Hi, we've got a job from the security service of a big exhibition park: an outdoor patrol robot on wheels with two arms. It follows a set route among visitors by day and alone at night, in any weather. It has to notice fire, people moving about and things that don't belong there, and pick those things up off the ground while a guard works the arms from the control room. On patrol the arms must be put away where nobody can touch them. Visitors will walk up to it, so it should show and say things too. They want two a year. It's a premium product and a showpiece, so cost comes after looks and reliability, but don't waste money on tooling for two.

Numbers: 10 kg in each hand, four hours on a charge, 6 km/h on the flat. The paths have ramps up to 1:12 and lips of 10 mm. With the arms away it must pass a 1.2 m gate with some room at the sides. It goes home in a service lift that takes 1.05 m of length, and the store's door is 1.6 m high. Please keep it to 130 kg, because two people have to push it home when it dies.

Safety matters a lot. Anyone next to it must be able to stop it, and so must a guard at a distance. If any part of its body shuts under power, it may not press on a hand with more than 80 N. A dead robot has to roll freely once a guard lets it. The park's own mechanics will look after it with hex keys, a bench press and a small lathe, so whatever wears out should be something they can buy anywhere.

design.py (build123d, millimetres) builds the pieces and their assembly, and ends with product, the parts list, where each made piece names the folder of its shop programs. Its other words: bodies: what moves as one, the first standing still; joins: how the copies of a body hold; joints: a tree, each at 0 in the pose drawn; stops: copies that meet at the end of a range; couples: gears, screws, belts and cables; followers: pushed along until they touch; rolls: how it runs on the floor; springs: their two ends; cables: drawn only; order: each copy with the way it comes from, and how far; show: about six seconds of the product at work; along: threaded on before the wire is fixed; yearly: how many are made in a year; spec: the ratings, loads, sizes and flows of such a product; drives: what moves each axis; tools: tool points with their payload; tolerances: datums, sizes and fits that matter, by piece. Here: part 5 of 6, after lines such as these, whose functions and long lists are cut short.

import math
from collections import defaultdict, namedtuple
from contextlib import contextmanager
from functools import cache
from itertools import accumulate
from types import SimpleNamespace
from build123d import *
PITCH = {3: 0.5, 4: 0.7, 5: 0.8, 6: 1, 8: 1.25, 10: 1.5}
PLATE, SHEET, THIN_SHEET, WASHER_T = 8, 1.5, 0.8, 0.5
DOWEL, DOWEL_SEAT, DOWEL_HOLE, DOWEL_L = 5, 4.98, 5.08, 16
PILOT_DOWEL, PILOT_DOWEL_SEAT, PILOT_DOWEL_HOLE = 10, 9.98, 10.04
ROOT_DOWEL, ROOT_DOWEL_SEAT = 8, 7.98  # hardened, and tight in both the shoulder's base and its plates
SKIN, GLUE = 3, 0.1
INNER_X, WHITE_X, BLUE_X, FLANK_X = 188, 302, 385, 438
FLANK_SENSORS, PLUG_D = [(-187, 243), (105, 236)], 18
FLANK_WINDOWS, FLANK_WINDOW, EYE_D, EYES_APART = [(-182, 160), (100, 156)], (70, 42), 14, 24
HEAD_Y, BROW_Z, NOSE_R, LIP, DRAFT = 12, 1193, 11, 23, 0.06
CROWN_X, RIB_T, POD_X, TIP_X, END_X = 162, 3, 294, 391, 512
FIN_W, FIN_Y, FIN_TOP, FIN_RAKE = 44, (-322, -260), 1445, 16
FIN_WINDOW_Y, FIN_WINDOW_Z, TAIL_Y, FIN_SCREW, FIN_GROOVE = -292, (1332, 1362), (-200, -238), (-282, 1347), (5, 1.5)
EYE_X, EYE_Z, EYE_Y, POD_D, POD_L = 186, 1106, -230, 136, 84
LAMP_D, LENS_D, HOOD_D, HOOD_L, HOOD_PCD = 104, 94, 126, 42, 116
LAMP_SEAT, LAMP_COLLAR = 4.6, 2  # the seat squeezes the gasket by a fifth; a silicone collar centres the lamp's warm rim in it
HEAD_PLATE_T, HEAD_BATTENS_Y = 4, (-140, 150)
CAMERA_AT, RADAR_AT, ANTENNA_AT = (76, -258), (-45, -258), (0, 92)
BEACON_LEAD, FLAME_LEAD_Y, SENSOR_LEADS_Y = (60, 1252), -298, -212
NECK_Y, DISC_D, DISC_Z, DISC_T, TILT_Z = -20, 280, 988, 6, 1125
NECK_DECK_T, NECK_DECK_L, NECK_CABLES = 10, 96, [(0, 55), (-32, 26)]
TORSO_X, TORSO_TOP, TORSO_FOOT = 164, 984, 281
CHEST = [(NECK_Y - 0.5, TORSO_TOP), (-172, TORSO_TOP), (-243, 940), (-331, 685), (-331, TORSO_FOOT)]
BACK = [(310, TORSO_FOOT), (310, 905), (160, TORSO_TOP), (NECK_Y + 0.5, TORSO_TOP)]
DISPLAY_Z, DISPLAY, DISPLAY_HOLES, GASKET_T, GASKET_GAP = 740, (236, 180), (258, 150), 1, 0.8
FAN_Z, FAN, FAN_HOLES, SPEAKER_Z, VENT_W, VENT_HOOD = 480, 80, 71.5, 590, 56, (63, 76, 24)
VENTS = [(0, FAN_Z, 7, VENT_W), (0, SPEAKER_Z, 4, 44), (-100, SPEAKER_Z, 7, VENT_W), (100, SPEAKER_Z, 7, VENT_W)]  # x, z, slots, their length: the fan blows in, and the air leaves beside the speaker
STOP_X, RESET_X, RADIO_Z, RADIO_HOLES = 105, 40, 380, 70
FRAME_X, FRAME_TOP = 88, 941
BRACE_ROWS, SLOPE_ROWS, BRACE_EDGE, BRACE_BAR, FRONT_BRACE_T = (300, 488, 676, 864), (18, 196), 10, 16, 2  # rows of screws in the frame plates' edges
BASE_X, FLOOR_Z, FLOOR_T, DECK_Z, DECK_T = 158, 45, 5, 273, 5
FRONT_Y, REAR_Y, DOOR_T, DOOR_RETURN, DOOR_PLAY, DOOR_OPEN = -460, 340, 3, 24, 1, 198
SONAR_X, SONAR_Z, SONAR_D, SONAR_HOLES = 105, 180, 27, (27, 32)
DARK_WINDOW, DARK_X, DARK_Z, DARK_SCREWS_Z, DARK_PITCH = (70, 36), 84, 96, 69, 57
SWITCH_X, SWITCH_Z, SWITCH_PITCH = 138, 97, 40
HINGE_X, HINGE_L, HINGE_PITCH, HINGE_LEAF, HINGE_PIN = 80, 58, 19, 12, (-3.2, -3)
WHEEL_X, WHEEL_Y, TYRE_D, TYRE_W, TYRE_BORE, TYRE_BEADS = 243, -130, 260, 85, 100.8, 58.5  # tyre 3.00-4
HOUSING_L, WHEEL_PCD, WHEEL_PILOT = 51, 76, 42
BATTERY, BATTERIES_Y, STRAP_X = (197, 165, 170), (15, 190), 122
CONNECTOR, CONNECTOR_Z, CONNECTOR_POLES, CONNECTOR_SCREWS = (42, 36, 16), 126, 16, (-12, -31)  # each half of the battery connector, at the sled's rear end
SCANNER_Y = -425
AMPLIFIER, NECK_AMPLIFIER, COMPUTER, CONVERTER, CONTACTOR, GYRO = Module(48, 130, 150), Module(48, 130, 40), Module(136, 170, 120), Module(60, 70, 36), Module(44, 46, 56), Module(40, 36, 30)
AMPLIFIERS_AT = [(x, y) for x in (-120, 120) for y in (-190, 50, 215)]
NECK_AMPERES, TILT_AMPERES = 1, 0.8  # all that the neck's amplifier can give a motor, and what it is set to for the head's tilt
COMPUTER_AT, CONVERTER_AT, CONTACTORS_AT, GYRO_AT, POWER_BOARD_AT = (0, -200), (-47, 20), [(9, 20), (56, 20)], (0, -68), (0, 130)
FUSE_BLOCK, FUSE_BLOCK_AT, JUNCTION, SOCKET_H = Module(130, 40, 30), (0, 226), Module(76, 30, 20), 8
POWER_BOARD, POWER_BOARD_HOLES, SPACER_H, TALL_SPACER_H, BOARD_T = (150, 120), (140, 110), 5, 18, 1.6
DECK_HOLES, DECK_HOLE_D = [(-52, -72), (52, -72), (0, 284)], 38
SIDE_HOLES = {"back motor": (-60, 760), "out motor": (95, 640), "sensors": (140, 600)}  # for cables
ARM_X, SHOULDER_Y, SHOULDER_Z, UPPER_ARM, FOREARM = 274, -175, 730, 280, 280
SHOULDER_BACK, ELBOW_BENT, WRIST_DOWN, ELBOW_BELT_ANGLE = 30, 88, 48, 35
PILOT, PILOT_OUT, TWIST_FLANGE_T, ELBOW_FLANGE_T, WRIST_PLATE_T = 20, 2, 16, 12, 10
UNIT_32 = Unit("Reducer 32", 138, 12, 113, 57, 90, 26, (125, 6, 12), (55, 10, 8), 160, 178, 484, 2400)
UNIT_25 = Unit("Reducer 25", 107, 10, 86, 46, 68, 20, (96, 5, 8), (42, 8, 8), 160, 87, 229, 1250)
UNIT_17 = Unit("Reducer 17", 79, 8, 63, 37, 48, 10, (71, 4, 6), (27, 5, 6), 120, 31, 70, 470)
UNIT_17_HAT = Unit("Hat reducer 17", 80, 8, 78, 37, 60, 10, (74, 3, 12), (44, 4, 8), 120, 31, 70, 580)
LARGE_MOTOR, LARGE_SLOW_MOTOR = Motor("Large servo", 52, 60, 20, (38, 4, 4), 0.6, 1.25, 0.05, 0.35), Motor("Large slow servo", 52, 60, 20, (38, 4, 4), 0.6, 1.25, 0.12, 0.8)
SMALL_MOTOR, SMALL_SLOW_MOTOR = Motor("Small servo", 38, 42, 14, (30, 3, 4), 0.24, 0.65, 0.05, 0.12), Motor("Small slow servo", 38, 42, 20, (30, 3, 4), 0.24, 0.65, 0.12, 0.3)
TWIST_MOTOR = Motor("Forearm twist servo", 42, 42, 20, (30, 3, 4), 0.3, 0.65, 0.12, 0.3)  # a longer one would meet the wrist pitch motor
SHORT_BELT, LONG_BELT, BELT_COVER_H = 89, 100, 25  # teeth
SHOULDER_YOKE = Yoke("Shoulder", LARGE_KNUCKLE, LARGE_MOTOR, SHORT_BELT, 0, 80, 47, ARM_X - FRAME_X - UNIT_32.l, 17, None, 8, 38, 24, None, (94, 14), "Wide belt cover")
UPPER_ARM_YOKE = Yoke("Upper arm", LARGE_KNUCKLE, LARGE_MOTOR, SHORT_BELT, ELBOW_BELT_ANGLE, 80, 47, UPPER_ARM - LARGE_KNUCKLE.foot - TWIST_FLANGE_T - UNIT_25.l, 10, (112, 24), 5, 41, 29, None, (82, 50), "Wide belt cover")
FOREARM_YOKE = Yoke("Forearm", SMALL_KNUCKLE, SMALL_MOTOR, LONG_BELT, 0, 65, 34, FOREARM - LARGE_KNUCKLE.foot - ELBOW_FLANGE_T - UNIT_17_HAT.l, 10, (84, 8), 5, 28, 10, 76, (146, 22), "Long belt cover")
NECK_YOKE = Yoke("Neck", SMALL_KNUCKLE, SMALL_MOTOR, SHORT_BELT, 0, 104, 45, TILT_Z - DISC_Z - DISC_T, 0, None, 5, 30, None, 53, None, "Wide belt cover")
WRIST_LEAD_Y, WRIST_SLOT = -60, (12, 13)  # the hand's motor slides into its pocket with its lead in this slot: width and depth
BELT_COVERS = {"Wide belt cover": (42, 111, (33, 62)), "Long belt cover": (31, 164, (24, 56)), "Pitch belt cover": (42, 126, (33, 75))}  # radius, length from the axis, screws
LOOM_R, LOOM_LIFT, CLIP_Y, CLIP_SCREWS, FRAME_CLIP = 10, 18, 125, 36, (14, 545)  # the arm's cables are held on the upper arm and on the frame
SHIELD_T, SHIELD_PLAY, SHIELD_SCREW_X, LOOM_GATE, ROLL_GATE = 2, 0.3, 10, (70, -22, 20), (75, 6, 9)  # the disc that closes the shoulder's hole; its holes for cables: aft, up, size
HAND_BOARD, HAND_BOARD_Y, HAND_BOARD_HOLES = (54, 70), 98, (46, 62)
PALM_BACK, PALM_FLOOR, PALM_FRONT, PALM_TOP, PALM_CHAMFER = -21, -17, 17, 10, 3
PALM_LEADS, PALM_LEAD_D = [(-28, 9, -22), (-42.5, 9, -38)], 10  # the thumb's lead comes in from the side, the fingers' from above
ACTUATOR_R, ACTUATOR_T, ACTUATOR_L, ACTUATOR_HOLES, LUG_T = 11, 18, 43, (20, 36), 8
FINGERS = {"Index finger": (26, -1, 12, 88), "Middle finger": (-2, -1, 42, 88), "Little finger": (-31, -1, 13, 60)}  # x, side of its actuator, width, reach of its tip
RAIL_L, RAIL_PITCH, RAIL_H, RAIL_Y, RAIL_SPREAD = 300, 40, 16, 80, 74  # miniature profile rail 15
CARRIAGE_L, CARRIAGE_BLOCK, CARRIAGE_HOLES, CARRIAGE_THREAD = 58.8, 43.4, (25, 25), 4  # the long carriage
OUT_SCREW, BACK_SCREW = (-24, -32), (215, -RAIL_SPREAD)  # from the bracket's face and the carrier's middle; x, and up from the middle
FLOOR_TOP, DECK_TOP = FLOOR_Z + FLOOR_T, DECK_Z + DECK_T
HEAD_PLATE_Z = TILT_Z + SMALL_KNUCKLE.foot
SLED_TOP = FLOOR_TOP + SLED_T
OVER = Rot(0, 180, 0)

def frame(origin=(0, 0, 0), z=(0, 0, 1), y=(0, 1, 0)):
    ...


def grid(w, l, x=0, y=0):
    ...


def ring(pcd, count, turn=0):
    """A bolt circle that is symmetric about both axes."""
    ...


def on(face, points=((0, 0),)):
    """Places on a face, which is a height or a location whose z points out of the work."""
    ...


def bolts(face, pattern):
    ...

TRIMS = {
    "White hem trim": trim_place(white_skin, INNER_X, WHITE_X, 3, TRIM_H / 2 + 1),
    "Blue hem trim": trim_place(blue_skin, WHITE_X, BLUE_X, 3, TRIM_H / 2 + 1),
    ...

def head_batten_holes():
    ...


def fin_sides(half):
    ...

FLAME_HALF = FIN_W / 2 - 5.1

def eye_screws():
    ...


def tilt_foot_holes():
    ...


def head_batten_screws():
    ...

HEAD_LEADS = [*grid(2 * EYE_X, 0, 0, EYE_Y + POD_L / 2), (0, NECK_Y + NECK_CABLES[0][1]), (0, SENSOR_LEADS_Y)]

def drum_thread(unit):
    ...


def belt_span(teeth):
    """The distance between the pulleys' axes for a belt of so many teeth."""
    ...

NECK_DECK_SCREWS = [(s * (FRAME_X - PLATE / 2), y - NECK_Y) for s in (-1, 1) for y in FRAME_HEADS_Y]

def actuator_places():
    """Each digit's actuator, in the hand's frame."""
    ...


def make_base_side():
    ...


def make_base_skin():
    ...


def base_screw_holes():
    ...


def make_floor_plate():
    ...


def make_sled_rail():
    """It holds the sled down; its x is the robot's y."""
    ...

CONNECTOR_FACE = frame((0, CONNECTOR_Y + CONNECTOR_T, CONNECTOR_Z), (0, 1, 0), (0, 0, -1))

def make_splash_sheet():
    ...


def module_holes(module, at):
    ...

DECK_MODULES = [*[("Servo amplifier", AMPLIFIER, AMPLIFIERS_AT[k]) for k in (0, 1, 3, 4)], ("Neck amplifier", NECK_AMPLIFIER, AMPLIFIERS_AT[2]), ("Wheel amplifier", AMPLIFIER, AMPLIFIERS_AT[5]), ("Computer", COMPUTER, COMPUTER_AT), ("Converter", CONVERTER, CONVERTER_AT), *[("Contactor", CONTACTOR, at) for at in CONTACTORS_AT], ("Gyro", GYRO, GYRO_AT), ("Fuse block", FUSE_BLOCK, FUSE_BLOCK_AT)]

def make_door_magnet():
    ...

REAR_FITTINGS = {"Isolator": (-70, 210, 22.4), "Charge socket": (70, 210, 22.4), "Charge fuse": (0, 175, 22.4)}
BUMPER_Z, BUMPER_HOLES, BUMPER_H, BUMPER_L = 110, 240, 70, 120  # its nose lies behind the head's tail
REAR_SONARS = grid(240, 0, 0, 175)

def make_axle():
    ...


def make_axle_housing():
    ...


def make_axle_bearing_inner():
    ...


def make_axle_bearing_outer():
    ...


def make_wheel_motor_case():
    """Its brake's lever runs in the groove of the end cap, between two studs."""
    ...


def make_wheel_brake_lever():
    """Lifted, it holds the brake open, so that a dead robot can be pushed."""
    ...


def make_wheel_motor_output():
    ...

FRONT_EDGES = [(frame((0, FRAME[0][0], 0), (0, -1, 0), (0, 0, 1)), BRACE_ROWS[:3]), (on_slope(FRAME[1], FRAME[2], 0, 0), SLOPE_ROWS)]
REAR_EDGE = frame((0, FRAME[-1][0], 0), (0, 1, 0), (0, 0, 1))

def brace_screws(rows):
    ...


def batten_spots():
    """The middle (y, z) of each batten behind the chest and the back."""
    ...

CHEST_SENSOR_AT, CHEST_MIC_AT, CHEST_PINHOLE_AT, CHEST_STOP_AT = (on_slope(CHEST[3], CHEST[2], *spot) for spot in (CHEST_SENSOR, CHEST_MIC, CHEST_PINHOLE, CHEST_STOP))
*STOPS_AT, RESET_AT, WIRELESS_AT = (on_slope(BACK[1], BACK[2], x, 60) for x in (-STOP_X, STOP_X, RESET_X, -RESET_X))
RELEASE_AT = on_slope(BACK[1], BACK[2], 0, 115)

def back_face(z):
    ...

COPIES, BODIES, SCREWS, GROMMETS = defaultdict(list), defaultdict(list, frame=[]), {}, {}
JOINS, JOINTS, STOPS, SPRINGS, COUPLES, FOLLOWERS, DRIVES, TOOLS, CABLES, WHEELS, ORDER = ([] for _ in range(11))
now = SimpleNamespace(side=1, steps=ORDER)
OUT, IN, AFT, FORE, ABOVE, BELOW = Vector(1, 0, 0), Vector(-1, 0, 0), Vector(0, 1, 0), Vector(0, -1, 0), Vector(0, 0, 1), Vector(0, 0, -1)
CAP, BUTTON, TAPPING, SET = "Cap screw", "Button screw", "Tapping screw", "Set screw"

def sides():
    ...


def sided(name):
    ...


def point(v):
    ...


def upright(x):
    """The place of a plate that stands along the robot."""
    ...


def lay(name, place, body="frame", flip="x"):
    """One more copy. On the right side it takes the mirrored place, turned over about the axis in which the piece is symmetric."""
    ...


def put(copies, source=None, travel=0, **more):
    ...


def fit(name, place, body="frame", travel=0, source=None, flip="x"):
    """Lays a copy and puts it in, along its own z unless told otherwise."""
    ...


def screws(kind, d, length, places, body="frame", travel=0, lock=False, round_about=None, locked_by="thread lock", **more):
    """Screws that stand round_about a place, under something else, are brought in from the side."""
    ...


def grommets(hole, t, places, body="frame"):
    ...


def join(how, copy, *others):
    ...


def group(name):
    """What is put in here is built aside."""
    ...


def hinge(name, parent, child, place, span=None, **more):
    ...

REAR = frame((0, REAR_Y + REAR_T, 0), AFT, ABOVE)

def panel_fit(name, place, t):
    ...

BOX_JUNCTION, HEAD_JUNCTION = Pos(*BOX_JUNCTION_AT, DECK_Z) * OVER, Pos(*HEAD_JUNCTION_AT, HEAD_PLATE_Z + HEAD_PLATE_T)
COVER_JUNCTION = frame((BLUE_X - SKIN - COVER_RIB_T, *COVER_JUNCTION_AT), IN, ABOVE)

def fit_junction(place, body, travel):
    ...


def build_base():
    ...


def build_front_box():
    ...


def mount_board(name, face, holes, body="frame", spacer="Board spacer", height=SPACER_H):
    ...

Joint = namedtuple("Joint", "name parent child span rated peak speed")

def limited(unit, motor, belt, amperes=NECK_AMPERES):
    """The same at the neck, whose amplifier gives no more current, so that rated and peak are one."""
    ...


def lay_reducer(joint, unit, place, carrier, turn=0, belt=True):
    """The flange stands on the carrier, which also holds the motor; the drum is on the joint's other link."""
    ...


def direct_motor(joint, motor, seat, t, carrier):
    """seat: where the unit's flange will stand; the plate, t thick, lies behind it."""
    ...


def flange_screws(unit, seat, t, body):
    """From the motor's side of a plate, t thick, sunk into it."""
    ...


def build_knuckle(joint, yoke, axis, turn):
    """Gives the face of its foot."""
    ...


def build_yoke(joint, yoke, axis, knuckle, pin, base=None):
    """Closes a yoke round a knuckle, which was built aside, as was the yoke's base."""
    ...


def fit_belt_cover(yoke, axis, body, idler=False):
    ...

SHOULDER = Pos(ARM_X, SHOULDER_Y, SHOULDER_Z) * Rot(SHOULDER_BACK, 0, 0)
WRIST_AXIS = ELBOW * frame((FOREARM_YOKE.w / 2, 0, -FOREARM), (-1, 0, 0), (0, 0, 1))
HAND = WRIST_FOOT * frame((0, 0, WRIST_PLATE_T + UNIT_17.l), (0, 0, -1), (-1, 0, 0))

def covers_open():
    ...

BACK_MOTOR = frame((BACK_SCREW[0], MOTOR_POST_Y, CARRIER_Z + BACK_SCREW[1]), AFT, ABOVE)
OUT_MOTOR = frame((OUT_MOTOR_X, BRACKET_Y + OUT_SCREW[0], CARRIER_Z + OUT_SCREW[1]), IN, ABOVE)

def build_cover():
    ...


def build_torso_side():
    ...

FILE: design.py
def build_torso():
    with group("torso") as torso:
        deck = fit("Deck", Pos(0, 0, DECK_Z))
        grommets(DECK_HOLE_D, DECK_T, on(DECK_TOP, DECK_HOLES))
        put([lay(name, Pos(*at, DECK_TOP)) for name, _, at in DECK_MODULES], ABOVE, 40)
        screws(BUTTON, 4, 8, on(DECK_TOP + 2, [p for _, module, at in DECK_MODULES for p in module_holes(module, at)]))
        mount_board("Power board", Pos(*POWER_BOARD_AT, DECK_TOP), POWER_BOARD_HOLES, "frame", "Tall spacer", TALL_SPACER_H)
        fit_junction(BOX_JUNCTION, "frame", 30)
        for _ in sides():
            build_torso_side()
        fit("Front brace", Location(), travel=200, source=FORE)
        for edge, rows in FRONT_EDGES:
            screws(BUTTON, 4, 12, on(edge * Pos(0, 0, FRONT_BRACE_T), brace_screws(rows)), lock=True)
        fit("Rear brace", REAR_EDGE, travel=80)
        screws(BUTTON, 4, 12, on(REAR_EDGE * Pos(0, 0, SHEET), brace_screws(BRACE_ROWS)), lock=True)
        for y in (CHEST[-1][0] + SHEET / 2, BACK[0][0] - SHEET / 2):
            join("glue", deck, fit("Foot seal", Pos(0, y, DECK_TOP), travel=20))
    put(torso, ABOVE, 300)
    screws(BUTTON, 4, 12, on(DECK_TOP, base_screw_holes()))


PAN_AXIS = Pos(0, NECK_Y, FRAME_TOP + NECK_DECK_T)
TILT_AXIS = frame((NECK_YOKE.w / 2, NECK_Y, TILT_Z), IN, BELOW)


def build_neck():
    pan = Joint("head pan", "frame", "neck", (-90, 90), *limited(UNIT_17, SMALL_SLOW_MOTOR, False), 60)
    # With the covers open the head looks 17 down, which clears the torso at every pan. With them shut, as on patrol, the level head's lamps pass 25 or more over
    # their crests, which leaves room for a finger: the controller then keeps the head level or above while it is turned, and lets it look 7 down only straight ahead.
    # Should the controller fail, the amplifier's 1 A leaves 50 N at the lamps in pan, and its 0.8 A in tilt leaves 70 N with the head's own weight.
    tilt = Joint("head tilt", "neck", "head", (-17, 15), *limited(UNIT_17, SMALL_MOTOR, True, TILT_AMPERES), 30)
    hinge(*pan[:3], PAN_AXIS, pan.span)
    hinge(*tilt[:3], TILT_AXIS * Pos(0, 0, NECK_YOKE.w / 2), tilt.span, after={name: value for _ in sides() for name, value in covers_open().items()})
    disc = Pos(0, NECK_Y, DISC_Z)
    with group("tilt knuckle") as knuckle:
        _, pin = build_knuckle(tilt, NECK_YOKE, TILT_AXIS, 0)
    with group("neck yoke") as yoke:
        build_yoke(tilt, NECK_YOKE, TILT_AXIS, knuckle, pin)
    with group("neck") as neck:
        plate = fit("Neck disc", disc, "neck")
        grommets(14, DISC_T, on(disc * Pos(0, 0, DISC_T), NECK_CABLES), "neck")
        join("press", fit("Short pilot dowel", disc * Pos(0, 0, -PILOT_OUT), "neck", 30), plate)
        put(lay_reducer(pan, UNIT_17, PAN_AXIS, "frame", belt=False), BELOW, 30)
        screws(CAP, 5, 16, bolts(disc * Pos(0, 0, DISC_T), UNIT_17.drum_bolts), "neck")
        put(yoke, ABOVE, 30)
        screws(BUTTON, 5, 16, on(disc * OVER, grid(NECK_YOKE.w + PLATE, 2 * NECK_YOKE.spread)), "neck")
        with group("pan motor") as deck:
            fit("Neck deck", PAN_AXIS * OVER)
            direct_motor(pan, SMALL_SLOW_MOTOR, PAN_AXIS, NECK_DECK_T, "frame")
        put(deck, BELOW, 40)
        flange_screws(UNIT_17, PAN_AXIS, NECK_DECK_T, "frame")
    put(neck, ABOVE, 100)
    screws(CAP, 4, 20, on(PAN_AXIS, NECK_DECK_SCREWS))
    for idler in (False, True):
        fit_belt_cover(NECK_YOKE, TILT_AXIS, "neck", idler)


def build_panels():
    top, inside = Pos(0, NECK_Y, TORSO_TOP), lambda z, gap=0: back_face(z) * Pos(0, 0, -SHEET - gap)
    with group("chest") as chest:
        panel = fit("Chest panel", Location())
        join("glue", panel, *[fit("Panel batten", Pos(0, *spot), travel=30, source=AFT) for spot in batten_spots()[:2]])
        join("glue", panel, fit("Chest sensor", CHEST_SENSOR_AT, travel=30), fit("Microphone", CHEST_MIC_AT, travel=20))
        join("glue", panel, fit("Neck seal", top * Rot(0, 0, 180), travel=20))
        panel_fit("Stop button", CHEST_STOP_AT, SHEET)
    put(chest, FORE, 200)
    with group("back") as back:
        panel = fit("Back panel", Location())
        join("glue", panel, *[fit("Panel batten", Pos(0, *spot), travel=30, source=FORE) for spot in batten_spots()[2:]])
        join("glue", panel, fit("Neck seal", top, travel=20))
        fit("Display gasket", inside(DISPLAY_Z, GASKET_T), travel=20, source=FORE)
        for name, z, gap, holes in (("Touch display", DISPLAY_Z, GASKET_GAP, DISPLAY_HOLES), ("Fan", FAN_Z, 0, (FAN_HOLES, FAN_HOLES)), ("Speaker", SPEAKER_Z, 0, (FAN_HOLES, 0)), ("Radio stop receiver", RADIO_Z, 0, (RADIO_HOLES, 0))):
            fit(name, inside(z, gap), travel=40, source=FORE)
            screws(BUTTON, 4, 8, on(back_face(z), grid(*holes)))
        join("glue", panel, *[fit("Vent hood", back_face(z) * Pos(x, 0), travel=20) for x, z, *_ in VENTS])
        for name, place in (*[("Stop button", place) for place in STOPS_AT], ("Reset button", RESET_AT), ("Release switch", RELEASE_AT), ("Antenna", WIRELESS_AT)):
            panel_fit(name, place, SHEET)
    put(back, AFT, 350)
    for _ in sides():
        screws(BUTTON, 4, 12, on(upright(TORSO_X), batten_spots()))


def build_head():
    top, eye = HEAD_PLATE_Z + HEAD_PLATE_T, frame((EYE_X, EYE_Y, EYE_Z), FORE, ABOVE)
    with group("head frame") as chassis:
        fit("Head plate", Pos(0, 0, HEAD_PLATE_Z), "head")
        grommets(20, HEAD_PLATE_T, on(top, HEAD_LEADS), "head")
        for _ in sides():
            fit("Eye pod", eye, "head", 30, BELOW)
            screws(TAPPING, 4.2, 16, on(Pos(EYE_X, EYE_Y, top), eye_screws()), "head")
            fit("Lamp gasket", eye * Pos(0, 0, -LAMP_SEAT), "head", 20)
            fit("Lamp collar", eye * Pos(0, 0, 2 - LAMP_SEAT), "head", 20)
            put([lay("Headlamp reflector", eye, "head"), lay("Headlamp lens", eye, "head")], FORE, 70)
            fit("Lamp hood", eye, "head", 60)
            screws(TAPPING, 2.9, 13, on(eye * Pos(0, 0, 4), ring(HOOD_PCD, 4)), "head")
        put([lay("Camera", Pos(*CAMERA_AT, HEAD_PLATE_Z), "head"), lay("Microwave sensor", Pos(*RADAR_AT, HEAD_PLATE_Z), "head")], BELOW, 120)
        screws(CAP, 3, 10, on(top, grid(0, 36, *CAMERA_AT) + grid(0, 36, *RADAR_AT)), "head")
        fit_junction(HEAD_JUNCTION, "head", 40)
        fit("Satellite receiver", Pos(*ANTENNA_AT, top) * OVER, "head", 30, ABOVE)
        screws(CAP, 3, 10, on(Pos(0, 0, HEAD_PLATE_Z) * OVER, grid(0, 36, *ANTENNA_AT)), "head")
    put(chassis, ABOVE, 180)
    screws(CAP, 4, 12, on(top, tilt_foot_holes()), "head")
    with group("head shell") as shell:
        crown, ribs = fit("Head crown", Location(), "head"), {}
        put([lay("Head batten", Pos(0, *spot), "head") for spot in head_batten_holes()], BELOW, 80)
        for side in sides():
            ribs[side] = fit("Crown rib", upright(CROWN_X + RIB_T / 2), "head", 30, flip="z")
            screws(BUTTON, 4, 12, on(upright(CROWN_X + RIB_T), head_batten_holes()), "head", lock=True, locked_by="nylon patch")
        for side, rib in ribs.items():  # wing, pod and tip are alike fore and aft, so the right ones are the left ones turned round
            turn = Pos(0, HEAD_Y) * Rot(0, 0, 90 - 90 * side) * Pos(0, -HEAD_Y)
            row = [("Head wing", turn), ("Pod wall", turn * upright(POD_X - RIB_T / 2)), ("Head pod", turn), ("Beacon wall", turn * upright(TIP_X - RIB_T / 2)), ("Beacon", turn * upright(TIP_X) * Pos(HEAD_Y, BROW_Z)), ("Head tip", turn)]
            wing, wall, pod, end, beacon, tip = (fit(name, place, "head", 60, OUT * side) for name, place in row)
            join("glue", rib, crown, wing)
            join("glue", wall, wing, pod)
            join("glue", end, pod, beacon, tip)
            now.side = side
            for name, panel in (("Wing trim", wing), ("Pod trim", pod)):
                join("glue", fit(name, TRIMS[name][0], "head", 20), panel)
            now.side = 1
            for angle in (0, 180):
                join("glue", fit("Tip trim", turn * Pos(0, HEAD_Y, BROW_Z) * Rot(angle, 0, 0) * Pos(0, -HEAD_Y, -BROW_Z) * TRIMS["Tip trim"][0], "head", 20), tip)
        fin, tail, cap = (fit(name, Location(), "head", 200) for name in ("Fin", "Fin tail", "Crown cap"))
        join("glue", crown, fin, tail, cap, fit("Crown trim", TRIMS["Crown trim"][0], "head", 20))
        fit("Flame sensor", Location(), "head", 60, FORE)
        for place in fin_sides(FIN_W / 2):
            screws(BUTTON, 3, 12, [place], "head")
    put(shell, ABOVE, 150)
    screws(CAP, 4, 16, on(Pos(0, 0, HEAD_PLATE_Z) * OVER, head_batten_screws()), "head", 170)


build_base()
build_torso()
build_neck()
build_panels()
build_front_box()
build_head()
for _ in sides():
    build_cover()


# ---------------------------------------------------------------- cables
# A route is a list of corners; a corner that is a word names the body that carries the corners after it.
# Cables are drawn as they lie with everything stowed, with the loops for the shoulder, the covers and the door, but without their plugs
# and without the slack that they are cut with at the other joints and the rear plate

ARM_STRANDS = [(0, -3.55), (0, 3.55), *grid(12, 5.1)]  # two cables of 7 and four of 5
HAND_PLUGS = dict(zip([*FINGERS, "Thumb"], grid(24, 11, 0, -20)))  # on the hand board
HAND_BUS_PLUG = (0, 29)
DOOR_BIGHT = 45  # the door's leads hang so far aft, which leaves each 25 or more to spare with the door right up
POWER_PLUGS = {
    "supply": (-54, 51), "fan": (-39, 51), "right stop": (-26, 51), "reset": (-13, 51), "left stop": (1, 51), "radio": (18, 51), "charger": (38, 51), "standby": (56, 51),
    "converter": (-52, -51), "lamps": (-39, -51), "first contactor": (-25, -51), "second contactor": (-10, -51), "box": (5, -51), "computer": (27, -51), "hands feed": (54, -51),
    "release": (67, 35), "left brakes": (67, 22), "right brakes": (67, 12), "left hand": (67, -4), "right hand": (67, -24),
    "chest stop": (-67, -20),
}


def cable(d, *route, finish="black rubber"):
    """Straight runs between corners that are rounded to 3.5 diameters."""
    body, corners = "frame", []
    for item in route:
        if isinstance(item, str):
            body = item
        else:
            corners.append((body, Vector(item)))
    runs = [(b[1] - a[1]).normalized() for a, b in zip(corners, corners[1:])]
    cuts = [0, *[3.5 * d * math.tan(math.radians(u.get_angle(v)) / 2) for u, v in zip(runs, runs[1:])], 0]
    through = []
    for (body, a), (next_body, b), run, early, late in zip(corners, corners[1:], runs, cuts, cuts[1:]):
        room = min(1, (b - a).length / (early + late + 1))
        through += [[body, point(a + run * early * room), point(run)], [next_body, point(b - run * late * room), point(run)]]
    CABLES.append({"d": d, "finish": finish, "through": through})

def strand(route, offset):
    """A route beside the middle of a bundle."""
    spots = [Vector(item) for item in route if not isinstance(item, str)]
    runs = [(b - a).normalized() for a, b in zip(spots, spots[1:])]
    start = Plane(spots[0], z_dir=runs[0])
    shift, moved = start.x_dir * offset[0] + start.y_dir * offset[1], []
    for spot, before, after in zip(spots, runs[:1] + runs, runs + runs[-1:]):
        mitre = (before + after).normalized()
        moved.append(spot + shift - before * shift.dot(mitre) / before.dot(mitre))
        shift -= mitre * 2 * shift.dot(mitre)
    return [item if isinstance(item, str) else moved.pop(0) for item in route]


def within(place):
    return lambda *spot: (place * Pos(*spot)).position


def socket(module, at, x, y):
    return Vector(at[0] + x, at[1] + y, DECK_TOP + module.h + SOCKET_H)


def rise(start, z):
    """Straight up from a socket to the height z."""
    return [start, Vector(start.X, start.Y, z)]


def drop(end, z):
    return rise(end, z)[::-1]


def plug(name):
    return Vector(*POWER_BOARD_AT, DECK_TOP + TALL_SPACER_H + BOARD_T) + Vector(*POWER_PLUGS[name])


def junction_lead(place, k, lift=18):
    at, spot = within(place), (7.5 * (k % 5 - 2), 10 * (k // 5) - 5)
    return [at(*spot, JUNCTION.h + SOCKET_H), at(*spot, JUNCTION.h + SOCKET_H + lift)]


def computer(x, y):
    return socket(COMPUTER, COMPUTER_AT, x, y)


def amplifier(row, y, x=0):
    return socket(NECK_AMPLIFIER if row == 2 and now.side < 0 else AMPLIFIER, AMPLIFIERS_AT[3 + row], x, y)


def own_plug(name):
    """The board's socket for this side, as that side's routes see it."""
    return Vector(*point(plug(sided(name))))


def fuse(x, y):
    return socket(FUSE_BLOCK, FUSE_BLOCK_AT, x, y)


def wire_supply():
    pole = lambda battery, s: Vector(s * 80, BATTERIES_Y[battery] + 17 - BATTERY[1] / 2, SLED_TOP + SHEET + BATTERY[2] - 3)
    isolator, inlet, holder = (within(REAR * Pos(x, z, -20)) for x, z, _ in REAR_FITTINGS.values())
    contact = lambda x, s: (CONNECTOR_FACE * Pos(x, -s * CONNECTOR_POLES / 2, CONNECTOR[2] / 2)).position
    left, right, rear = (within(Pos(*at)) for at in (DECK_HOLES[1], DECK_HOLES[0], DECK_HOLES[2]))
    first, second = (lambda x, y, at=at: socket(CONTACTOR, at, x, y) for at in CONTACTORS_AT)
    cable(8, *rise(pole(0, 1), 255), *drop(pole(1, -1), 255))
    cable(8, *rise(pole(1, 1), 254), *drop(contact(-78, 1), 254), contact(-CONNECTOR[0], 1), finish="red rubber")
    cable(8, *rise(pole(0, -1), 254), (-96, 20, 254), *drop(contact(-96, -1), 254), contact(-CONNECTOR[0], -1))
    cable(8, contact(CONNECTOR[0], 1), contact(71, 1), isolator(0, -44, 0), isolator(0, -11, 0), finish="red rubber")
    cable(8, isolator(11, 0, 0), (14, 322, 210), rear(8, 4, 250), rear(8, 4, 340), (8, 233, 345), fuse(0, 7), finish="red rubber")
    cable(8, *rise(fuse(0, -7), 420), (-7, 180, 420), *drop(first(-6, -8), 420), finish="red rubber")
    cable(8, *rise(first(4, -8), 385), *drop(second(6, 10), 385), finish="red rubber")
    cable(8, *rise(second(6, -8), 402), *drop(fuse(9, -7), 402), finish="red rubber")
    cable(8, contact(CONNECTOR[0], -1), *rise(contact(100, -1), 205), (60, 281, 226), rear(-4, -1, 226), rear(-4, -1, 358), *drop(fuse(-9, -7), 358))
    cable(6, *rise(fuse(-18, -7), 350), *drop(plug("supply"), 350))
    cable(4, isolator(9.8, -5, 9), holder(-9.8, 5, 9), finish="red rubber")
    cable(4, holder(9.8, 5, 0), inlet(-9.8, -5, 0), finish="red rubber")
    through_deck = lambda k, x, y, z: [*rise(inlet(0, 11, 8 - 7 * k), 255 - 9 * k), rear(x, y, 255 - 9 * k), rear(x, y, z)]
    cable(4, *through_deck(0, -13, -2, 330), *drop(fuse(-24, 13), 330))
    cable(5, *through_deck(1, -11, 5, 322), (-42, 255, 322), (-42, 197, 322), (22, 197, 322), *drop(plug("charger"), 322))
    cable(4, *through_deck(2, 14, -2, 322), (50, 250, 322), *drop(plug("standby"), 322))
    cable(6, *rise(fuse(18, -12), 384), *drop(plug("hands feed"), 384))
    cable(3.5, REAR.position + Vector(0, 0, BUMPER_Z), (0, 304, BUMPER_Z), (0, 304, 200), rear(0, 10, 240), rear(0, 10, 325), (0, 255, 325), (50, 235, 365), (50, 235, 470), *drop(amplifier(2, 30), 470))
    for x, z in REAR_SONARS:
        k = math.copysign(1, x)
        cable(3.5, (x, REAR_Y - 22, z), (x, 296, z), rear(7 * k, 12, 235), rear(7 * k, 12, 292), (14 * k, 284, 340), (28 * k, 262, 340), (45 * k, 255, 360), (45 * k, 200, 456), *drop(computer(12 * k, 55), 456))
    cable(5, *rise(plug("converter"), 350), *drop(socket(CONVERTER, CONVERTER_AT, 0, 15), 350))
    cable(5, *rise(socket(CONVERTER, CONVERTER_AT, 0, -15), 430), *drop(computer(-20, 50), 430))
    for name, contactor in (("first contactor", first), ("second contactor", second)):
        cable(4, *rise(plug(name), 362), *drop(contactor(-6, 10), 362))
    cable(5, *rise(plug("computer"), 440), *drop(computer(20, 50), 440))
    cable(3.5, *rise(socket(GYRO, GYRO_AT, 0, 0), 425), *drop(computer(0, 50), 425))
    for k, (x, hole) in enumerate(((60, left), (-60, right))):
        motor, z = Vector(x, WHEEL_Y, TYRE_D / 2 + 41), 515 + 12 * k
        cable(9, *rise(amplifier(2, 12 * k - 8), z), (30, 207 + 12 * k, z), hole(0, -9, z), hole(0, -9, 250), *drop(motor, 205))


def wire_front_box():
    """The door's leads hang in loops, which pay out as it opens."""
    back = FRONT_Y + DOOR_T
    ends = [(k * SONAR_X, back + 22, SONAR_Z) for k in (-1, 0, 1)] + [(s * x, back + 20, z) for x, z in ((DARK_X, DARK_Z), (SWITCH_X, SWITCH_Z + 20)) for s in (-1, 1)]
    for k, (x, y, z) in zip((3, 2, 1, 9, 5, 4, 0), ends):
        start, low = junction_lead(BOX_JUNCTION, k)[0], 145 if z == SONAR_Z else 66 if abs(x) < SONAR_X else 108
        aside, aft = 0.85 * x + math.copysign(15, x), start.Y + DOOR_BIGHT
        if z != SONAR_Z:
            bight = [*rise(start, 215), (aside, aft, 150), (aside, aft, low)]
        else:
            bight = rise(start, low) if x else [*rise(start, 210), (x, aft, 190), (x, aft, low)]
        cable(3.5, *bight, (x, y + 24, low), "door", (x, y + 24, z), (x, y, z))
    cable(4, *junction_lead(BOX_JUNCTION, 6, 145), (8, SCANNER_Y + 21, 100))
    hole = within(Pos(*DECK_HOLES[1]))
    cable(6, *junction_lead(BOX_JUNCTION, 7, 24), (0, -220, 221), hole(-9, 4, 243), hole(-9, 4, 450), *drop(computer(30, 40), 450))
    cable(4, *junction_lead(BOX_JUNCTION, 8, 16), (-8, -220, 229), hole(5, 8, 240), hole(5, 8, 372), *drop(plug("box"), 372))


def wire_panels():
    inside = BACK[0][0] - SHEET
    cable(6, *rise(computer(0, 30), DISPLAY_Z - 15), (0, inside - GASKET_GAP - 20, DISPLAY_Z - 15))
    cable(3.5, *rise(computer(-10, 30), 535), *drop(Vector(0, inside - 5, SPEAKER_Z - 33), 535))
    cable(3, *rise(plug("fan"), 425), *drop(Vector(0, inside - 12, FAN_Z - FAN / 2), 425))
    for place, name, x in zip(STOPS_AT, ("right stop", "left stop"), (-STOP_X, STOP_X)):
        at = within(place)
        cable(4, *rise(plug(name), 600), (x / 2, 195, 848), (x, 195, 848), at(0, 0, -55), at(0, 0, -30))
    cable(4, *rise(plug("chest stop"), 640), (-67, -250, 640), *[within(CHEST_STOP_AT)(0, 0, z) for z in (-55, -30)])
    reset, antenna, radio = within(RESET_AT), within(WIRELESS_AT), within(back_face(RADIO_Z) * Pos(0, 0, -SHEET - 12))
    cable(3.5, *rise(plug("reset"), 610), reset(0, 0, -60), reset(0, 0, -30))
    cable(5, *rise(plug("release"), 640), (12, 165, 700), *[within(RELEASE_AT)(0, 0, z) for z in (-60, -30)])
    cable(5, *rise(computer(-30, 30), 700), antenna(0, 0, -65), antenna(0, 0, -30))
    side = RADIO_HOLES / 2 + 7
    cable(5, *rise(plug("radio"), RADIO_Z), (64, 240, RADIO_Z), radio(-64, 0, 0), radio(-side, 0, 0))
    cable(3, radio(side, 0, 0), radio(60, 0, 0), (-60, 255, RADIO_Z), (-60, 225, 850), antenna(6, 0, -55), antenna(6, 0, -30))
    sensor, microphone = within(CHEST_SENSOR_AT), within(CHEST_MIC_AT)
    cable(3, *rise(computer(-10, -20), 790), sensor(83, 4, -60), sensor(83, 4, -16), sensor(6, 0, -16))
    cable(3, *rise(computer(0, -20), 790), microphone(0, 4, -60), microphone(0, 0, -8))


def wire_amplifiers():
    feeds = [(9, (27, -7), amplifier(0, -5, 6), 503), (9, (27, 7), amplifier(1, 14, -6), 490)]
    feeds += [(7, (17, 3 + 7.2 * k), amplifier(2, 8 * k - 28), 476) for k in range(2 if now.side > 0 else 1)]  # the wheels' 60 A take two single cores
    for d, way_at, end, z in feeds:
        cable(d, *rise(fuse(*way_at), z), *[(45, end.Y, z)] * (end.Y < 150), *drop(end, z))
    cable(4, *rise(own_plug("brakes"), 462 - 3 * now.side), (50, 140, 462 - 3 * now.side), (50, 70, 462), *drop(amplifier(1, 20, -6), 462))
    cable(4, *rise(computer(30, -3), 470), *drop(amplifier(0, -18), 470))
    cable(4, *rise(amplifier(0, 38, -8), 456), *drop(amplifier(1, -38, -8), 456))
    cable(4, *rise(amplifier(1, 38, -8), 456), *drop(amplifier(2, -38, -8), 456))


def wire_arm():
    shoulder, knuckle, upper, elbow, forearm, wrist, hand = map(sided, ("shoulder", "shoulder knuckle", "upper arm", "elbow knuckle", "forearm", "wrist", "hand"))
    u, w, h = within(SHOULDER), within(WRIST_AXIS), within(HAND)
    k, board = within(WRIST_AXIS * Rot(0, 0, -WRIST_DOWN)), within(WRIST_AXIS * Pos(0, HAND_BOARD_Y, FOREARM_YOKE.w + PLATE + SPACER_H + BOARD_T))
    gate, lead, (clip_y, clip_z), clip_x = u(0, *LOOM_GATE[:2]), u(-SHOULDER_YOKE.lead[0], ROLL_GATE[0] + 1, ROLL_GATE[1]), FRAME_CLIP, FRAME_X + LOOM_LIFT
    bow = [(clip_x, clip_y + 30, clip_z), (clip_x, clip_y - 30, clip_z), (122, -150, clip_z), (122, gate.Y, gate.Z)]  # long enough for the shoulder's whole swing
    loom = [*bow, shoulder, u(-20, *LOOM_GATE[:2]), knuckle, u(-20, 72, -80), u(-70, 36, -98), upper, u(-68, 0, -125), u(-66, 0, -168)]
    lower = [u(-66, 0, -UPPER_ARM), elbow, w(0, 222, 96), forearm]
    entry = lambda x, z: [w(x, 190, z), w(x, 158, z)]
    forward = lambda y, x: [*rise(amplifier(0, y, 6), 470), (x, 120, 470), (x, 120, clip_z)]
    ends = [
        (7, forward(14, 128), [u(-66, -4, -212), u(0, -6, -212), u(0, -6, -187)]),
        (7, forward(26, 136), [u(-66, 8, -186), u(-66, 62, -211), u(-20, 62, -211)]),
        (5, rise(amplifier(1, 40, 6), clip_z), [w(-3, 190, 78), w(-3, 141, 78), w(-3, 141, 53.3)]),
        (5, rise(amplifier(1, 32, 6), clip_z), [w(3, 190, 78), w(3, 153, 78), w(3, 139, 57), w(3, 108, 57), w(3, 98, 42)]),
        (5, rise(amplifier(1, 24, 6), clip_z), [*entry(-3, 84), w(-7, 135, 87), w(-7, 40, 87), w(-5, -10, 78), w(-5, -44, 78), wrist, k(0, WRIST_LEAD_Y - 3, 80), k(0, WRIST_LEAD_Y - 3, 51.5)]),
        (5, [*rise(own_plug("hand"), 565), (70, 66, 565), (clip_x + 4, 66, clip_z + 14)], [*entry(3, 84), board(HAND_BUS_PLUG[0], HAND_BUS_PLUG[1] + 12, 10), board(*HAND_BUS_PLUG, 0)]),
    ]
    for index, ((d, start, tail), offset) in enumerate(zip(ends, ARM_STRANDS)):
        cable(d, *start, *strand(loom + (lower if index > 1 else []), offset), *tail)
    motor = Vector(120, SHOULDER_Y - LARGE_MOTOR.d / 2, SHOULDER_Z + belt_span(LONG_BELT))
    cable(9, *rise(amplifier(0, -36), 560), (120, -272, 680), (120, -250, 790), motor + Vector(0, -28, 0), motor)
    cable(7, *rise(amplifier(0, 8, -6), 520), (108, -200, 590), (108, lead.Y, 660), (108, lead.Y, lead.Z), shoulder, lead, u(-SHOULDER_YOKE.lead[0], 50, 0), u(-SHOULDER_YOKE.lead[0], 20, 0))
    (_, side_y, side_z), (top_x, top_y, _) = PALM_LEADS
    fingers = [forearm, w(4, 45, 78), w(4, -46, 78), wrist, k(4, -88, 88), hand, h(-52, top_y, 6)]
    for (name, place), offset, (x, y) in zip(actuator_places().items(), grid(3.1, 3.1), [*ring(3.4, 3), (0, 0)]):
        case = (place * Pos(-ACTUATOR_R if name == "Thumb" else ACTUATOR_R, 28)).position
        down = [h(top_x + x, top_y + y, z) for z in (-22, -48)]
        tail = [h(-47, side_y + 4, -12), h(-38, side_y, side_z), h(-22, side_y, side_z), h(0, 14, -19), h(case.X, 14, -19)] if name == "Thumb" else down + ([h(case.X, 13, case.Z + 3)] if name == "Little finger" else [h(top_x + 8, 14, -54 - 2 * x), h(case.X, 14, -54 - 2 * x)])
        cable(2.8, forearm, board(*HAND_PLUGS[name], 0), board(*HAND_PLUGS[name], 11), w(4, 58, 85), *strand(fingers, offset), *tail, h(*case))


def wire_cover():
    saddle, cover = sided("saddle"), sided("cover")
    (y0, z0), (y1, z1), (y2, z2) = SIDE_HOLES.values()
    cable(5, *rise(amplifier(1, -20, 8), 500), (140, 30, 600), (140, y0, 670), (140, y0, z0), (BACK_SCREW[0], y0, z0), (BACK_SCREW[0], y0, BACK_MOTOR.position.Z + SMALL_MOTOR.d / 2))
    motor = OUT_MOTOR.position + Vector(22, 0, -SMALL_MOTOR.d / 2)
    cable(5, *rise(amplifier(1, -10, 8), 500), (140, 60, 600), (140, y1, z1), (190, y1, z1), (190, y1, 520), saddle, (280, y1, 520), (280, y1, 680), *drop(motor, 690))
    cable(6, *rise(computer(22, 25), z2), (50, y2, z2), (195, y2, z2), (195, y2, 430), cover, (315, y2, 430), (315, y2, 720), *junction_lead(COVER_JUNCTION, 7, 36)[::-1])
    for k, (y, z), depth in zip((0, 4, 1, 3), FLANK_SENSORS + FLANK_WINDOWS, (30, 30, SKIN + 20, SKIN + 20)):
        start, bend = junction_lead(COVER_JUNCTION, k)
        cable(3.5, cover, start, bend, (bend.X, bend.Y, 620), (384, bend.Y, 520), (384 + depth / 6, y + 5 * (k % 2), z + 60), (384, y, z), (FLANK_X - depth, y, z))


def wire_head():
    (x0, y0), (x1, y1) = ((x, NECK_Y + y) for x, y in NECK_CABLES)
    cable(5, *rise(socket(NECK_AMPLIFIER, AMPLIFIERS_AT[2], 0, 0), 540), (-20, 215, 540), (-20, NECK_Y, 860), (0, NECK_Y, 880), (0, NECK_Y, FRAME_TOP - SMALL_MOTOR.l))
    cable(5, *rise(socket(NECK_AMPLIFIER, AMPLIFIERS_AT[2], 0, 12), 552), (x1, 227, 552), (x1, 60, 860), (x1, 60, 968), "neck", (x1, y1, 968), (x1, y1, 1041), (NECK_YOKE.w / 2 - SMALL_MOTOR.l, NECK_Y + 8, 1041))
    for d, start, x, k in ((6, computer(10, 40), -2.5, 7), (4.5, plug("lamps"), 3.2, 8)):
        cable(d, *rise(start, 460), (x0 + x, y0, 640), (x0 + x, y0, 930), "neck", (x0 + x, y0, 1060), "head", (x0 + x, y0, 1180), (x0 + x, y0, 1280), *junction_lead(HEAD_JUNCTION, k, 45)[::-1])
    lead = lambda k, lift=26: ["head", *junction_lead(HEAD_JUNCTION, k, lift)]
    cable(3.5, *lead(6, 55), *drop(Vector(-10, ANTENNA_AT[1], HEAD_PLATE_Z + HEAD_PLATE_T + 40), 1290))
    cable(3, *lead(2, 14), (0, FLAME_LEAD_Y, 1240), (0, FLAME_LEAD_Y, FIN_WINDOW_Z[0]))
    for k, x, (mid, y), half in ((3, 5, CAMERA_AT, -24), (1, -5, RADAR_AT, 32)):
        cable(3.5, *lead(k), (x, SENSOR_LEADS_Y, 1260), (x, SENSOR_LEADS_Y, 1180), (x + 2, y + 8, 1180), (mid + half, y + 2, 1180))
    for _ in sides():
        lamp = Vector(EYE_X, EYE_Y + 40, EYE_Z + 14)
        cable(4, *lead(4), (120, lamp.Y + 60, 1255), (EYE_X, lamp.Y + 60, 1255), *drop(lamp, 1240))
        y, z = HEAD_Y + BEACON_LEAD[0], BEACON_LEAD[1]
        cable(3, *lead(9), (100, y, z + 6), (POD_X + 15, y, z), (TIP_X - 45, HEAD_Y, BROW_Z), (TIP_X - 16, HEAD_Y, BROW_Z))


wire_supply()
wire_front_box()
wire_panels()
wire_head()
for _ in sides():
    wire_amplifiers()
    wire_arm()
    wire_cover()


# ---------------------------------------------------------------- pieces


def made(material, finish, *names):
    return {name: {"folder": name.lower().replace(" ", "_"), "material": material, "finish": finish} for name in names}


def bought(what, finish, grams, threads=None, material=None):
    return {"bought": what, "finish": finish, "grams": grams, **({"threads": threads} if threads else {}), **({"material": material} if material else {})}


def thread(place, d, depth, male=False, pitch=None):
    ends = [[round(c, 3) for c in (place * Pos(0, 0, z)).position] for z in (0, -depth)]
    return {"male": male, "d": d, "pitch": pitch or PITCH[d], "from": ends[0], "to": ends[1]}


def tapped(places, d, depth):
    return [thread(place, d, depth) for place in places]


WHITE, BLUE, BLACK, GREY, BRIGHT = "#f2f2ee paint", "#6f9fd0 paint", "#101114 paint", "#2a2c30 paint", "aluminium"
DARK, STEEL = "black plastic", "steel"
AL, AL_SHEET = "aluminium 6061-T6", "aluminium 5052-H32"
YOKES = (SHOULDER_YOKE, UPPER_ARM_YOKE, FOREARM_YOKE, NECK_YOKE)
PANEL_THREAD, SENSOR_THREAD = [thread(Location(), 22, 30, True, 1)], [thread(Location(), 18, 24, True, 1)]
WHEEL_MOTOR = "brushless servo gearmotor 24 V 200 W, planetary 25:1, 12 N m at the output, spring brake with a latching hand release lever and its switch, encoder, hollow keyed output 20"
FINGER_MOTOR = "finger actuator 24 V 10 W, self-locking worm and steel spur gears 600:1, 3 N m, absolute magnetic encoder on the output"
SCREW_MOTOR = "lead screw actuator Tr10x4, stainless, with flanged nut and a clutch that slips at 70 N, servo motor 24 V 30 W 0.2 N m with brake, absolute encoder on the screw, IP65"
HINGE, LATCH = "stainless hinge 58 with one tapped leaf", "toggle latch 60 x 20, wire bail, zinc steel, 500 N"
CASTOR, HEADLAMP = "spring-loaded swivel castor 100, polyurethane, 120 kg, preload 260 N, 4 N/mm, 25 travel", "halogen headlamp 24 V 20 W, 94 lens"

PIECES = {
    **made("ASA", WHITE, "Left white band", "Right white band", "White seam rib", "Cover return", "Cover cheek", "Head wing"),
    **made("ASA", BLUE, "Left blue band", "Right blue band", "Blue seam rib", "Head pod", "Beacon wall"),
    **made("ASA", BLACK, "Left flank", "Right flank", "Head crown", "Crown rib", "Pod wall"),
    **made("acrylic", "#b9cfea plastic", "Head tip"),
    **made("acrylic", "clear", "Scanner window", "Dark window", "Flank window"),
    **made("PA12", WHITE, "White hem trim", "Wing trim", "Fin tail"),
    **made("PA12", BLUE, "Blue hem trim", "Pod trim", "Tip trim", "Fin"),
    **made("PA12", BLACK, "Crown cap", "Crown trim", "Left skirt bead", "Right skirt bead", "Vent hood", "Eye pod", "Neck shroud", "Loom clip", *BELT_COVERS),
    **made("PA12", BLACK, "Front shoulder shield", "Left shoulder shield", "Right shoulder shield", "Left beam pocket", "Right beam pocket"),
    **made("PA12", GREY, "Lamp hood"),
    **made(AL_SHEET, BLACK, "Chest panel", "Back panel", "Side panel", "Box door", "Box lid", "Rear plate", "Splash sheet", "Base skin", "Shoulder shroud", "Forearm shroud"),
    **made(AL_SHEET, GREY, "Battery strap", "Battery tray", "Connector bracket"),
    **made(AL_SHEET, BRIGHT, "Cover rib", "Front brace", "Rear brace"),
    **made(AL, BLACK, "Floor plate", "Base side", "Deck", "Head plate", "Neck disc", "Latch pad"),
    **made(AL, BRIGHT, "Battery sled", "Sled rail", "Frame plate", "Post", "Docking pin", "Panel batten", "Head batten", "Neck deck", "Axle housing", "Wheel hub", "Wheel rim", "Hub cap"),
    **made(AL, BRIGHT, "Carrier plate", "Motor post", "End post", "Saddle", "Bracket", "Motor block", "Beam", "Nut block", "Left cover plate", "Right cover plate"),
    **made(AL, BRIGHT, *[f"{yoke.name} {part} plate" for yoke in YOKES for part in ("drive", "idler")], *[f"{yoke.name} base" for yoke in YOKES if yoke.base], *[f"{yoke.name} rib" for yoke in YOKES if yoke.rib]),
    **made(AL, BRIGHT, "Large knuckle", "Small knuckle", "Twist flange", "Elbow flange", "Wrist plate", "Pilot pin", "Short pilot pin", "Left palm", "Right palm", *FINGERS, "Thumb"),
    **made("stainless steel 303", "stainless steel", "Pivot pin", "Wrist pin", "Neck pin", "Finger axle", "Axle", "Roller axle"),
    **made("structural steel S355", BLACK, "Outrigger"),
    **made(AL_SHEET, BRIGHT, "Palm plate", "Heel plate"),
    **made("rubber NBR", "black rubber", "Finger pad", "Palm pad"),
    **made("rubber EPDM", "black rubber", "Cover buffer", "Neck seal", "Display gasket"),
    **made("silicone", "black rubber", "Lamp gasket", "Lamp collar"),
    **made("FR4", "green", "Hand board", "Power board"),
    **{name: {"bought": f"{ {CAP: 'ISO4762 M', BUTTON: 'ISO7380 M', SET: 'ISO4026 M', TAPPING: 'TAPPING '}[kind] }{d}x{length}", "finish": "stainless steel" if kind == BUTTON else "zinc steel"} for name, (kind, d, length) in SCREWS.items()},
    **{f"{name} bearing {ring}": {"bought": f"BEARING {size}"} for name, size in (("Pivot", 6902), ("Axle", 6204)) for ring in ("inner", "outer")},
    **{f"Needle bearing {ring}": bought("sealed needle roller bearing NA4902, 15 x 28 x 13, with inner ring, 10.8 kN static", STEEL, grams) for ring, grams in (("inner", 14), ("outer", 23))},
    **{name: {**bought(f"rubber {'grommet' if hole < 100 else 'edge trim'} for a {hole} mm hole, {t:g} mm panel", "black rubber", round(hole * (t + 6) / 160, 1), material="rubber EPDM"), "flexible": True} for name, (hole, t) in GROMMETS.items()},
    "Battery pad": bought("self-adhesive foam strip 160 x 36 x 5", "black rubber", 4, material="foam"),
    "Flank plug": {**bought(f"rubber blind grommet for an {PLUG_D} mm hole, {SKIN} mm panel", "black rubber", 1.2, material="rubber EPDM"), "flexible": True},
    "Door seal": bought("self-adhesive foam strip 300 x 5 x 3", "black rubber", 1, material="foam"),
    "Foot seal": bought("self-adhesive foam strip 320 x 6 x 4", "black rubber", 1, material="foam"),
    **dict.fromkeys(("Left side seal", "Right side seal"), bought("self-adhesive edge seal of closed-cell foam, angle section 7 x 4, 2500 long", "black rubber", 12, material="foam")),
    "Sled handle": bought("bridge handle, 117 between holes for M6, 40 high", DARK, 50, material="PA6-GF30"),
    "Cover dowel": {"bought": "ISO2338 8x16"},
    "Yoke dowel": {"bought": f"ISO2338 {DOWEL}x{DOWEL_L}"},
    "Root dowel": bought(f"hardened dowel pin {ROOT_DOWEL} m6 x {DOWEL_L}, steel, ISO 8734", STEEL, 6.3),
    "Pilot dowel": {"bought": f"ISO2338 {PILOT_DOWEL}x{ELBOW_FLANGE_T + 2 * PILOT_OUT}"},
    "Short pilot dowel": {"bought": f"ISO2338 {PILOT_DOWEL}x{PALM_TOP}"},
    "Carriage washer": {"bought": "ISO7089 M3"},
    "Stop washer": {"bought": "ISO7089 M4"},
    "Rib washer": bought("large or penny washer ISO7093 M4, 12 x 1, zinc steel", "zinc steel", 0.8),
    "Axle key": bought("parallel key DIN 6885 A 6x6x25", STEEL, 7),
    "Motor key": bought("parallel key DIN 6885 A 2x2x10", STEEL, 0.3),
    "Reducer key": bought("parallel key DIN 6885 A 3x3x16", STEEL, 1.1),
    "Lid spacer": bought("aluminium spacer 8 x 4.3 x 18", BRIGHT, 2),
    "Board spacer": bought("aluminium spacer 6 x 3.2 x 5", BRIGHT, 0.3),
    "Tall spacer": bought("aluminium spacer 6 x 3.2 x 18", BRIGHT, 1),
    "Palm spacer": bought("aluminium spacer 6 x 3.2 x 12", BRIGHT, 0.7),
    "Panel nut": bought("thin panel nut M22x1, hexagon 25, 3 thick, brass", "nickel", 4.5, [thread(Pos(0, 0, 3), 22, 3, pitch=1)]),
    "Sensor nut": bought("thin panel nut M18x1, hexagon 24, 4 thick, brass", "nickel", 8.7, [thread(Pos(0, 0, 4), 18, 4, pitch=1)]),
    "Motor pulley": bought("timing pulley HTD 3M, 16 teeth, bore 6 with keyway", BRIGHT, 8, tapped([frame((0, 7, 4.5), AFT, ABOVE)], 3, 4), AL),
    "Reducer pulley": bought("timing pulley HTD 3M, 48 teeth, bore 10 with keyway", BRIGHT, 44, tapped([frame((0, 9, 4.5), AFT, ABOVE)], 3, 4), AL),
    "Short belt": bought("timing belt HTD 267-3M-9", "black rubber", 6, material="rubber"),
    "Long belt": bought("timing belt HTD 300-3M-9", "black rubber", 7, material="rubber"),
    "Wheel motor case": bought(WHEEL_MOTOR, BLACK, 2700, tapped(on(0, ring(WHEEL_PCD, 4)), 6, 16)),
    "Wheel motor output": bought(WHEEL_MOTOR, STEEL, 200),
    "Wheel brake lever": bought(WHEEL_MOTOR, "zinc steel", 65),
    "Tyre": bought("foam-filled tyre 3.00-4", "black rubber", 1300, material="rubber"),
    "Castor plate": bought(CASTOR, "zinc steel", 250),
    "Castor fork": bought(CASTOR, "zinc steel", 480),
    "Castor link": bought(CASTOR, "zinc steel", 190),
    "Castor spring": bought(CASTOR, "zinc steel", 45, material="spring steel"),
    "Castor wheel": bought(CASTOR, DARK, 220),
    "Anti-tip roller": bought("polyurethane roller 75 x 24, plain bore 16, 120 kg", DARK, 110),
    "Finger actuator case": bought(FINGER_MOTOR, BRIGHT, 75, tapped([frame((s * ACTUATOR_R, y, 0), (s, 0, 0)) for y in ACTUATOR_HOLES for s in (-1, 1)], 3, ACTUATOR_R)),
    "Finger actuator output": bought(FINGER_MOTOR, STEEL, 12),
    "Screw motor": bought(SCREW_MOTOR, BLACK, 210, tapped(bolts(0, SMALL_MOTOR.bolts), 3, 9)),
    "Lead screw": bought(SCREW_MOTOR, "stainless steel", 130),
    "Lead nut": bought(SCREW_MOTOR, "brass", 22),
    "Profile rail": bought("miniature profile rail 15 x 300, hardened stainless steel", "stainless steel", 310),
    "Rail carriage": bought("long recirculating ball carriage for miniature profile rail 15, stainless steel, with end seals, 6.37 kN", "stainless steel", 90, tapped(on(RAIL_H, grid(*CARRIAGE_HOLES)), 3, CARRIAGE_THREAD)),
    "Hinge fixed leaf": bought(HINGE, "stainless steel", 34, tapped(on(0, grid(2 * HINGE_PITCH, 0, 0, HINGE_LEAF)), 3, 3)),
    "Hinge moving leaf": bought(HINGE, "stainless steel", 17),
    **{f"Latch {part}": bought(LATCH, "zinc steel", grams) for part, grams in (("base", 4.6), ("lever", 6.6), ("bail", 3.1))},
    "Latch catch": bought("catch plate for toggle latch 60, 20 wide, zinc steel, 600 N", "zinc steel", 2.5),
    "Battery": bought("sealed lead battery 12 V 38 Ah", "dark grey plastic", 13000),
    **dict.fromkeys(("Battery socket", "Battery plug"), bought("two-pole battery connector 120 A for 16 mm2, keyed, with sprung contacts that latch", "grey plastic", 40)),
    "Servo amplifier": bought("servo amplifier for five axes, 24 V, 12 A each and 25 A peak, brake outputs with a separate release input, shorts the phases when off, CAN, IP65", BRIGHT, 620),
    "Neck amplifier": bought(f"two-axis servo amplifier 24 V, 2 x {NECK_AMPERES} A at most, brake outputs with a separate release input, shorts the phases when off, CAN, IP65", BRIGHT, 240),
    "Wheel amplifier": bought("two-axis servo amplifier 24 V, 2 x 30 A, brake outputs, reverse-inhibit input, CAN, IP65", BRIGHT, 700),
    "Computer": bought("navigation computer 12 V 45 W with wireless LAN, modem, CAN and sensor inputs, IP65", "dark grey paint", 1500),
    "Converter": bought("potted DC converter 24 V to 12 V 100 W, IP67", BRIGHT, 200),
    "Contactor": bought("sealed contactor 24 V 100 A with a mirror contact, coil 5 W", DARK, 220),
    "Fuse block": bought("sealed fuse block 24 V 100 A with a return bar and two banks: one way of 60 A, four of 30 A and two of 10 A; one of 15 A; IP66", DARK, 170),
    "Junction box": bought("sensor junction box 12 V and 24 V, ten sockets, IP67", DARK, 55),
    "Gyro": bought("rate gyro 12 V 1 W, IP67", BRIGHT, 60),
    "Laser scanner": bought("laser range scanner 12 V 3 W", DARK, 260),
    **dict.fromkeys(("Front sonar", "Rear sonar"), bought("ultrasonic sensor 12 V 0.5 W", BRIGHT, 35, tapped(on(0, grid(*SONAR_HOLES)), 3, 8))),
    "Photoelectric switch": bought("photoelectric switch 12 V 0.5 W", DARK, 60, tapped(on(0, grid(DARK_PITCH, 0)), 3, 8)),
    "Door magnet": {"bought": "MAGNET 10x3"},
    "Door reed switch": bought("reed switch 24 V 0.5 A, closed within 8 mm of its magnet", DARK, 22, tapped(on(0, grid(0, SWITCH_PITCH)), 4, 8)),
    "Flank sonar": bought("ultrasonic sensor M18, 12 V 0.5 W", BRIGHT, 25, SENSOR_THREAD),
    "Flank photocell": bought("photoelectric sensor 12 V 0.5 W", DARK, 20),
    "Chest sensor": bought("infrared presence sensor 12 V 0.1 W", DARK, 6),
    "Microphone": bought("electret microphone 6 mm", DARK, 1),
    "Bumper strip": bought("foam safety bumper 296 x 70 x 120 with a chain of normally closed contacts, 24 V 1 A", "black rubber", 480, tapped(on(OVER, grid(BUMPER_HOLES, 0)), 4, 9)),
    "Isolator": bought("battery isolator 24 V 100 A with 80 A fuse", "red plastic", 110, PANEL_THREAD),
    "Charge socket": bought("charge socket 24 V 10 A with a cap, and two break contacts and one make contact that its plug works, IP65", DARK, 45, PANEL_THREAD),
    "Charge fuse": bought("sealed panel fuse holder 22 mm with a 15 A fuse 10 x 38", DARK, 30, PANEL_THREAD),
    "Release switch": bought("panel key switch 22 mm, 3 positions, spring return, 2 NO, 24 V 6 A, IP65", DARK, 60, PANEL_THREAD),
    "Stop button": bought("emergency stop button 22 mm, 40 mm head, two contacts 24 V 3 A", "red plastic", 55, PANEL_THREAD),
    "Reset button": bought("push button 22 mm, flush, one normally open contact 24 V 3 A", "blue plastic", 30, PANEL_THREAD),
    "Antenna": bought("dome antenna for a 22 mm hole: wireless LAN, mobile radio and 868 MHz, IP67", DARK, 90, PANEL_THREAD),
    "Radio stop receiver": bought("radio emergency stop receiver 24 V 1 W with two safety contacts, IP65", DARK, 120, tapped(on(0, grid(RADIO_HOLES, 0)), 4, 8)),
    "Touch display": bought("touch display 12 inch with a sealed front, 12 V 12 W", DARK, 1100, tapped(on(0, grid(*DISPLAY_HOLES)), 4, 8)),
    "Fan": bought("fan 80 x 25, 24 V 2 W", DARK, 85, tapped(on(0, grid(FAN_HOLES, FAN_HOLES)), 4, 8)),
    "Speaker": bought("speaker 8 ohm 5 W", DARK, 130, tapped(on(0, grid(FAN_HOLES, 0)), 4, 8)),
    "Headlamp reflector": bought(HEADLAMP, "chrome", 140),
    "Headlamp lens": bought(HEADLAMP, "clear", 55, material="glass"),
    "Beacon": bought("LED beacon 24 V 1 W", "#7fb0ff plastic", 22),
    "Flame sensor": bought("ultraviolet flame sensor 12 V 0.3 W", "#c9ced2 plastic", 25, tapped(fin_sides(FLAME_HALF), 3, 8)),
    "Camera": bought("video camera 12 V 3 W", BRIGHT, 240, tapped(on(0, grid(0, 36)), 3, 8)),
    "Microwave sensor": bought("microwave motion sensor 24 GHz, 12 V 2 W", DARK, 190, tapped(on(0, grid(0, 36)), 3, 8)),
    "Satellite receiver": bought("satellite receiver with antenna, 12 V 3 W", "white plastic", 300, tapped(on(0, grid(0, 36)), 3, 8)),
}
for name in ("Left white band", "Right white band", "Left blue band", "Right blue band", "Head wing"):
    PIECES[name]["inside"] = BLACK
for unit in (UNIT_32, UNIT_25, UNIT_17, UNIT_17_HAT):
    what = f"strain wave reducer size {unit.name[-2:]}, {unit.ratio}:1, {unit.rated} N m, light housed {'hat-type ' * (unit is UNIT_17_HAT)}unit, sealed, with crossed roller bearing"
    PIECES[f"{unit.name} flange"] = bought(what, BRIGHT, round(0.62 * unit.grams), tapped(bolts(OVER, unit.flange_bolts), unit.flange_bolts[1], unit.t))
    PIECES[f"{unit.name} drum"] = bought(what, STEEL, round(0.35 * unit.grams), tapped(bolts(unit.l, unit.drum_bolts), unit.drum_bolts[1], drum_thread(unit)))
    PIECES.update({name: bought(what, STEEL, 38 if name.endswith("shaft") else 20) for name in COPIES if name.startswith(f"{unit.name} input")})
for motor, watts, rpm, grams in ((LARGE_MOTOR, 150, 4500, 580), (LARGE_SLOW_MOTOR, 80, 1900, 580), (SMALL_MOTOR, 60, 4500, 225), (SMALL_SLOW_MOTOR, 35, 1900, 225), (TWIST_MOTOR, 45, 1900, 275)):
    what = f"brushless servo motor 24 V {watts} W {motor.rated} N m, {motor.per_ampere} N m/A, {rpm} rpm unloaded, spring brake {motor.brake} N m, absolute encoder"
    PIECES[f"{motor.name} case"] = bought(what, BLACK, grams, tapped(bolts(0, motor.bolts), motor.bolts[1], 9))
    PIECES[f"{motor.name} shaft"] = bought(what, STEEL, 20)


def copies(name, piece):
    return [place * piece for place in COPIES[name]]


def both(**values):
    return {f"{side} {name.replace('_', ' ')}": value for side in ("left", "right") for name, value in values.items()}


if __name__ == "__main__":
    assembly = Compound(children=[
        *copies("Floor plate", make_floor_plate()),  # Floor plate
        *copies("Splash sheet", make_splash_sheet()),  # Splash sheet
        *copies("Base side", make_base_side()),  # Base side

        *copies("Door magnet", make_door_magnet()),  # Door magnet
        *copies("Base skin", make_base_skin()),  # Base skin
        *copies("Sled rail", make_sled_rail()),  # Sled rail
        *copies("Wheel motor case", make_wheel_motor_case()),  # Wheel motor case
        *copies("Wheel motor output", make_wheel_motor_output()),  # Wheel motor output
        *copies("Wheel brake lever", make_wheel_brake_lever()),  # Wheel brake lever
        *copies("Axle", make_axle()),  # Axle
        *copies("Axle bearing inner", make_axle_bearing_inner()),  # Axle bearing inner
        *copies("Axle bearing outer", make_axle_bearing_outer()),  # Axle bearing outer
        *copies("Axle housing", make_axle_housing()),  # Axle housing
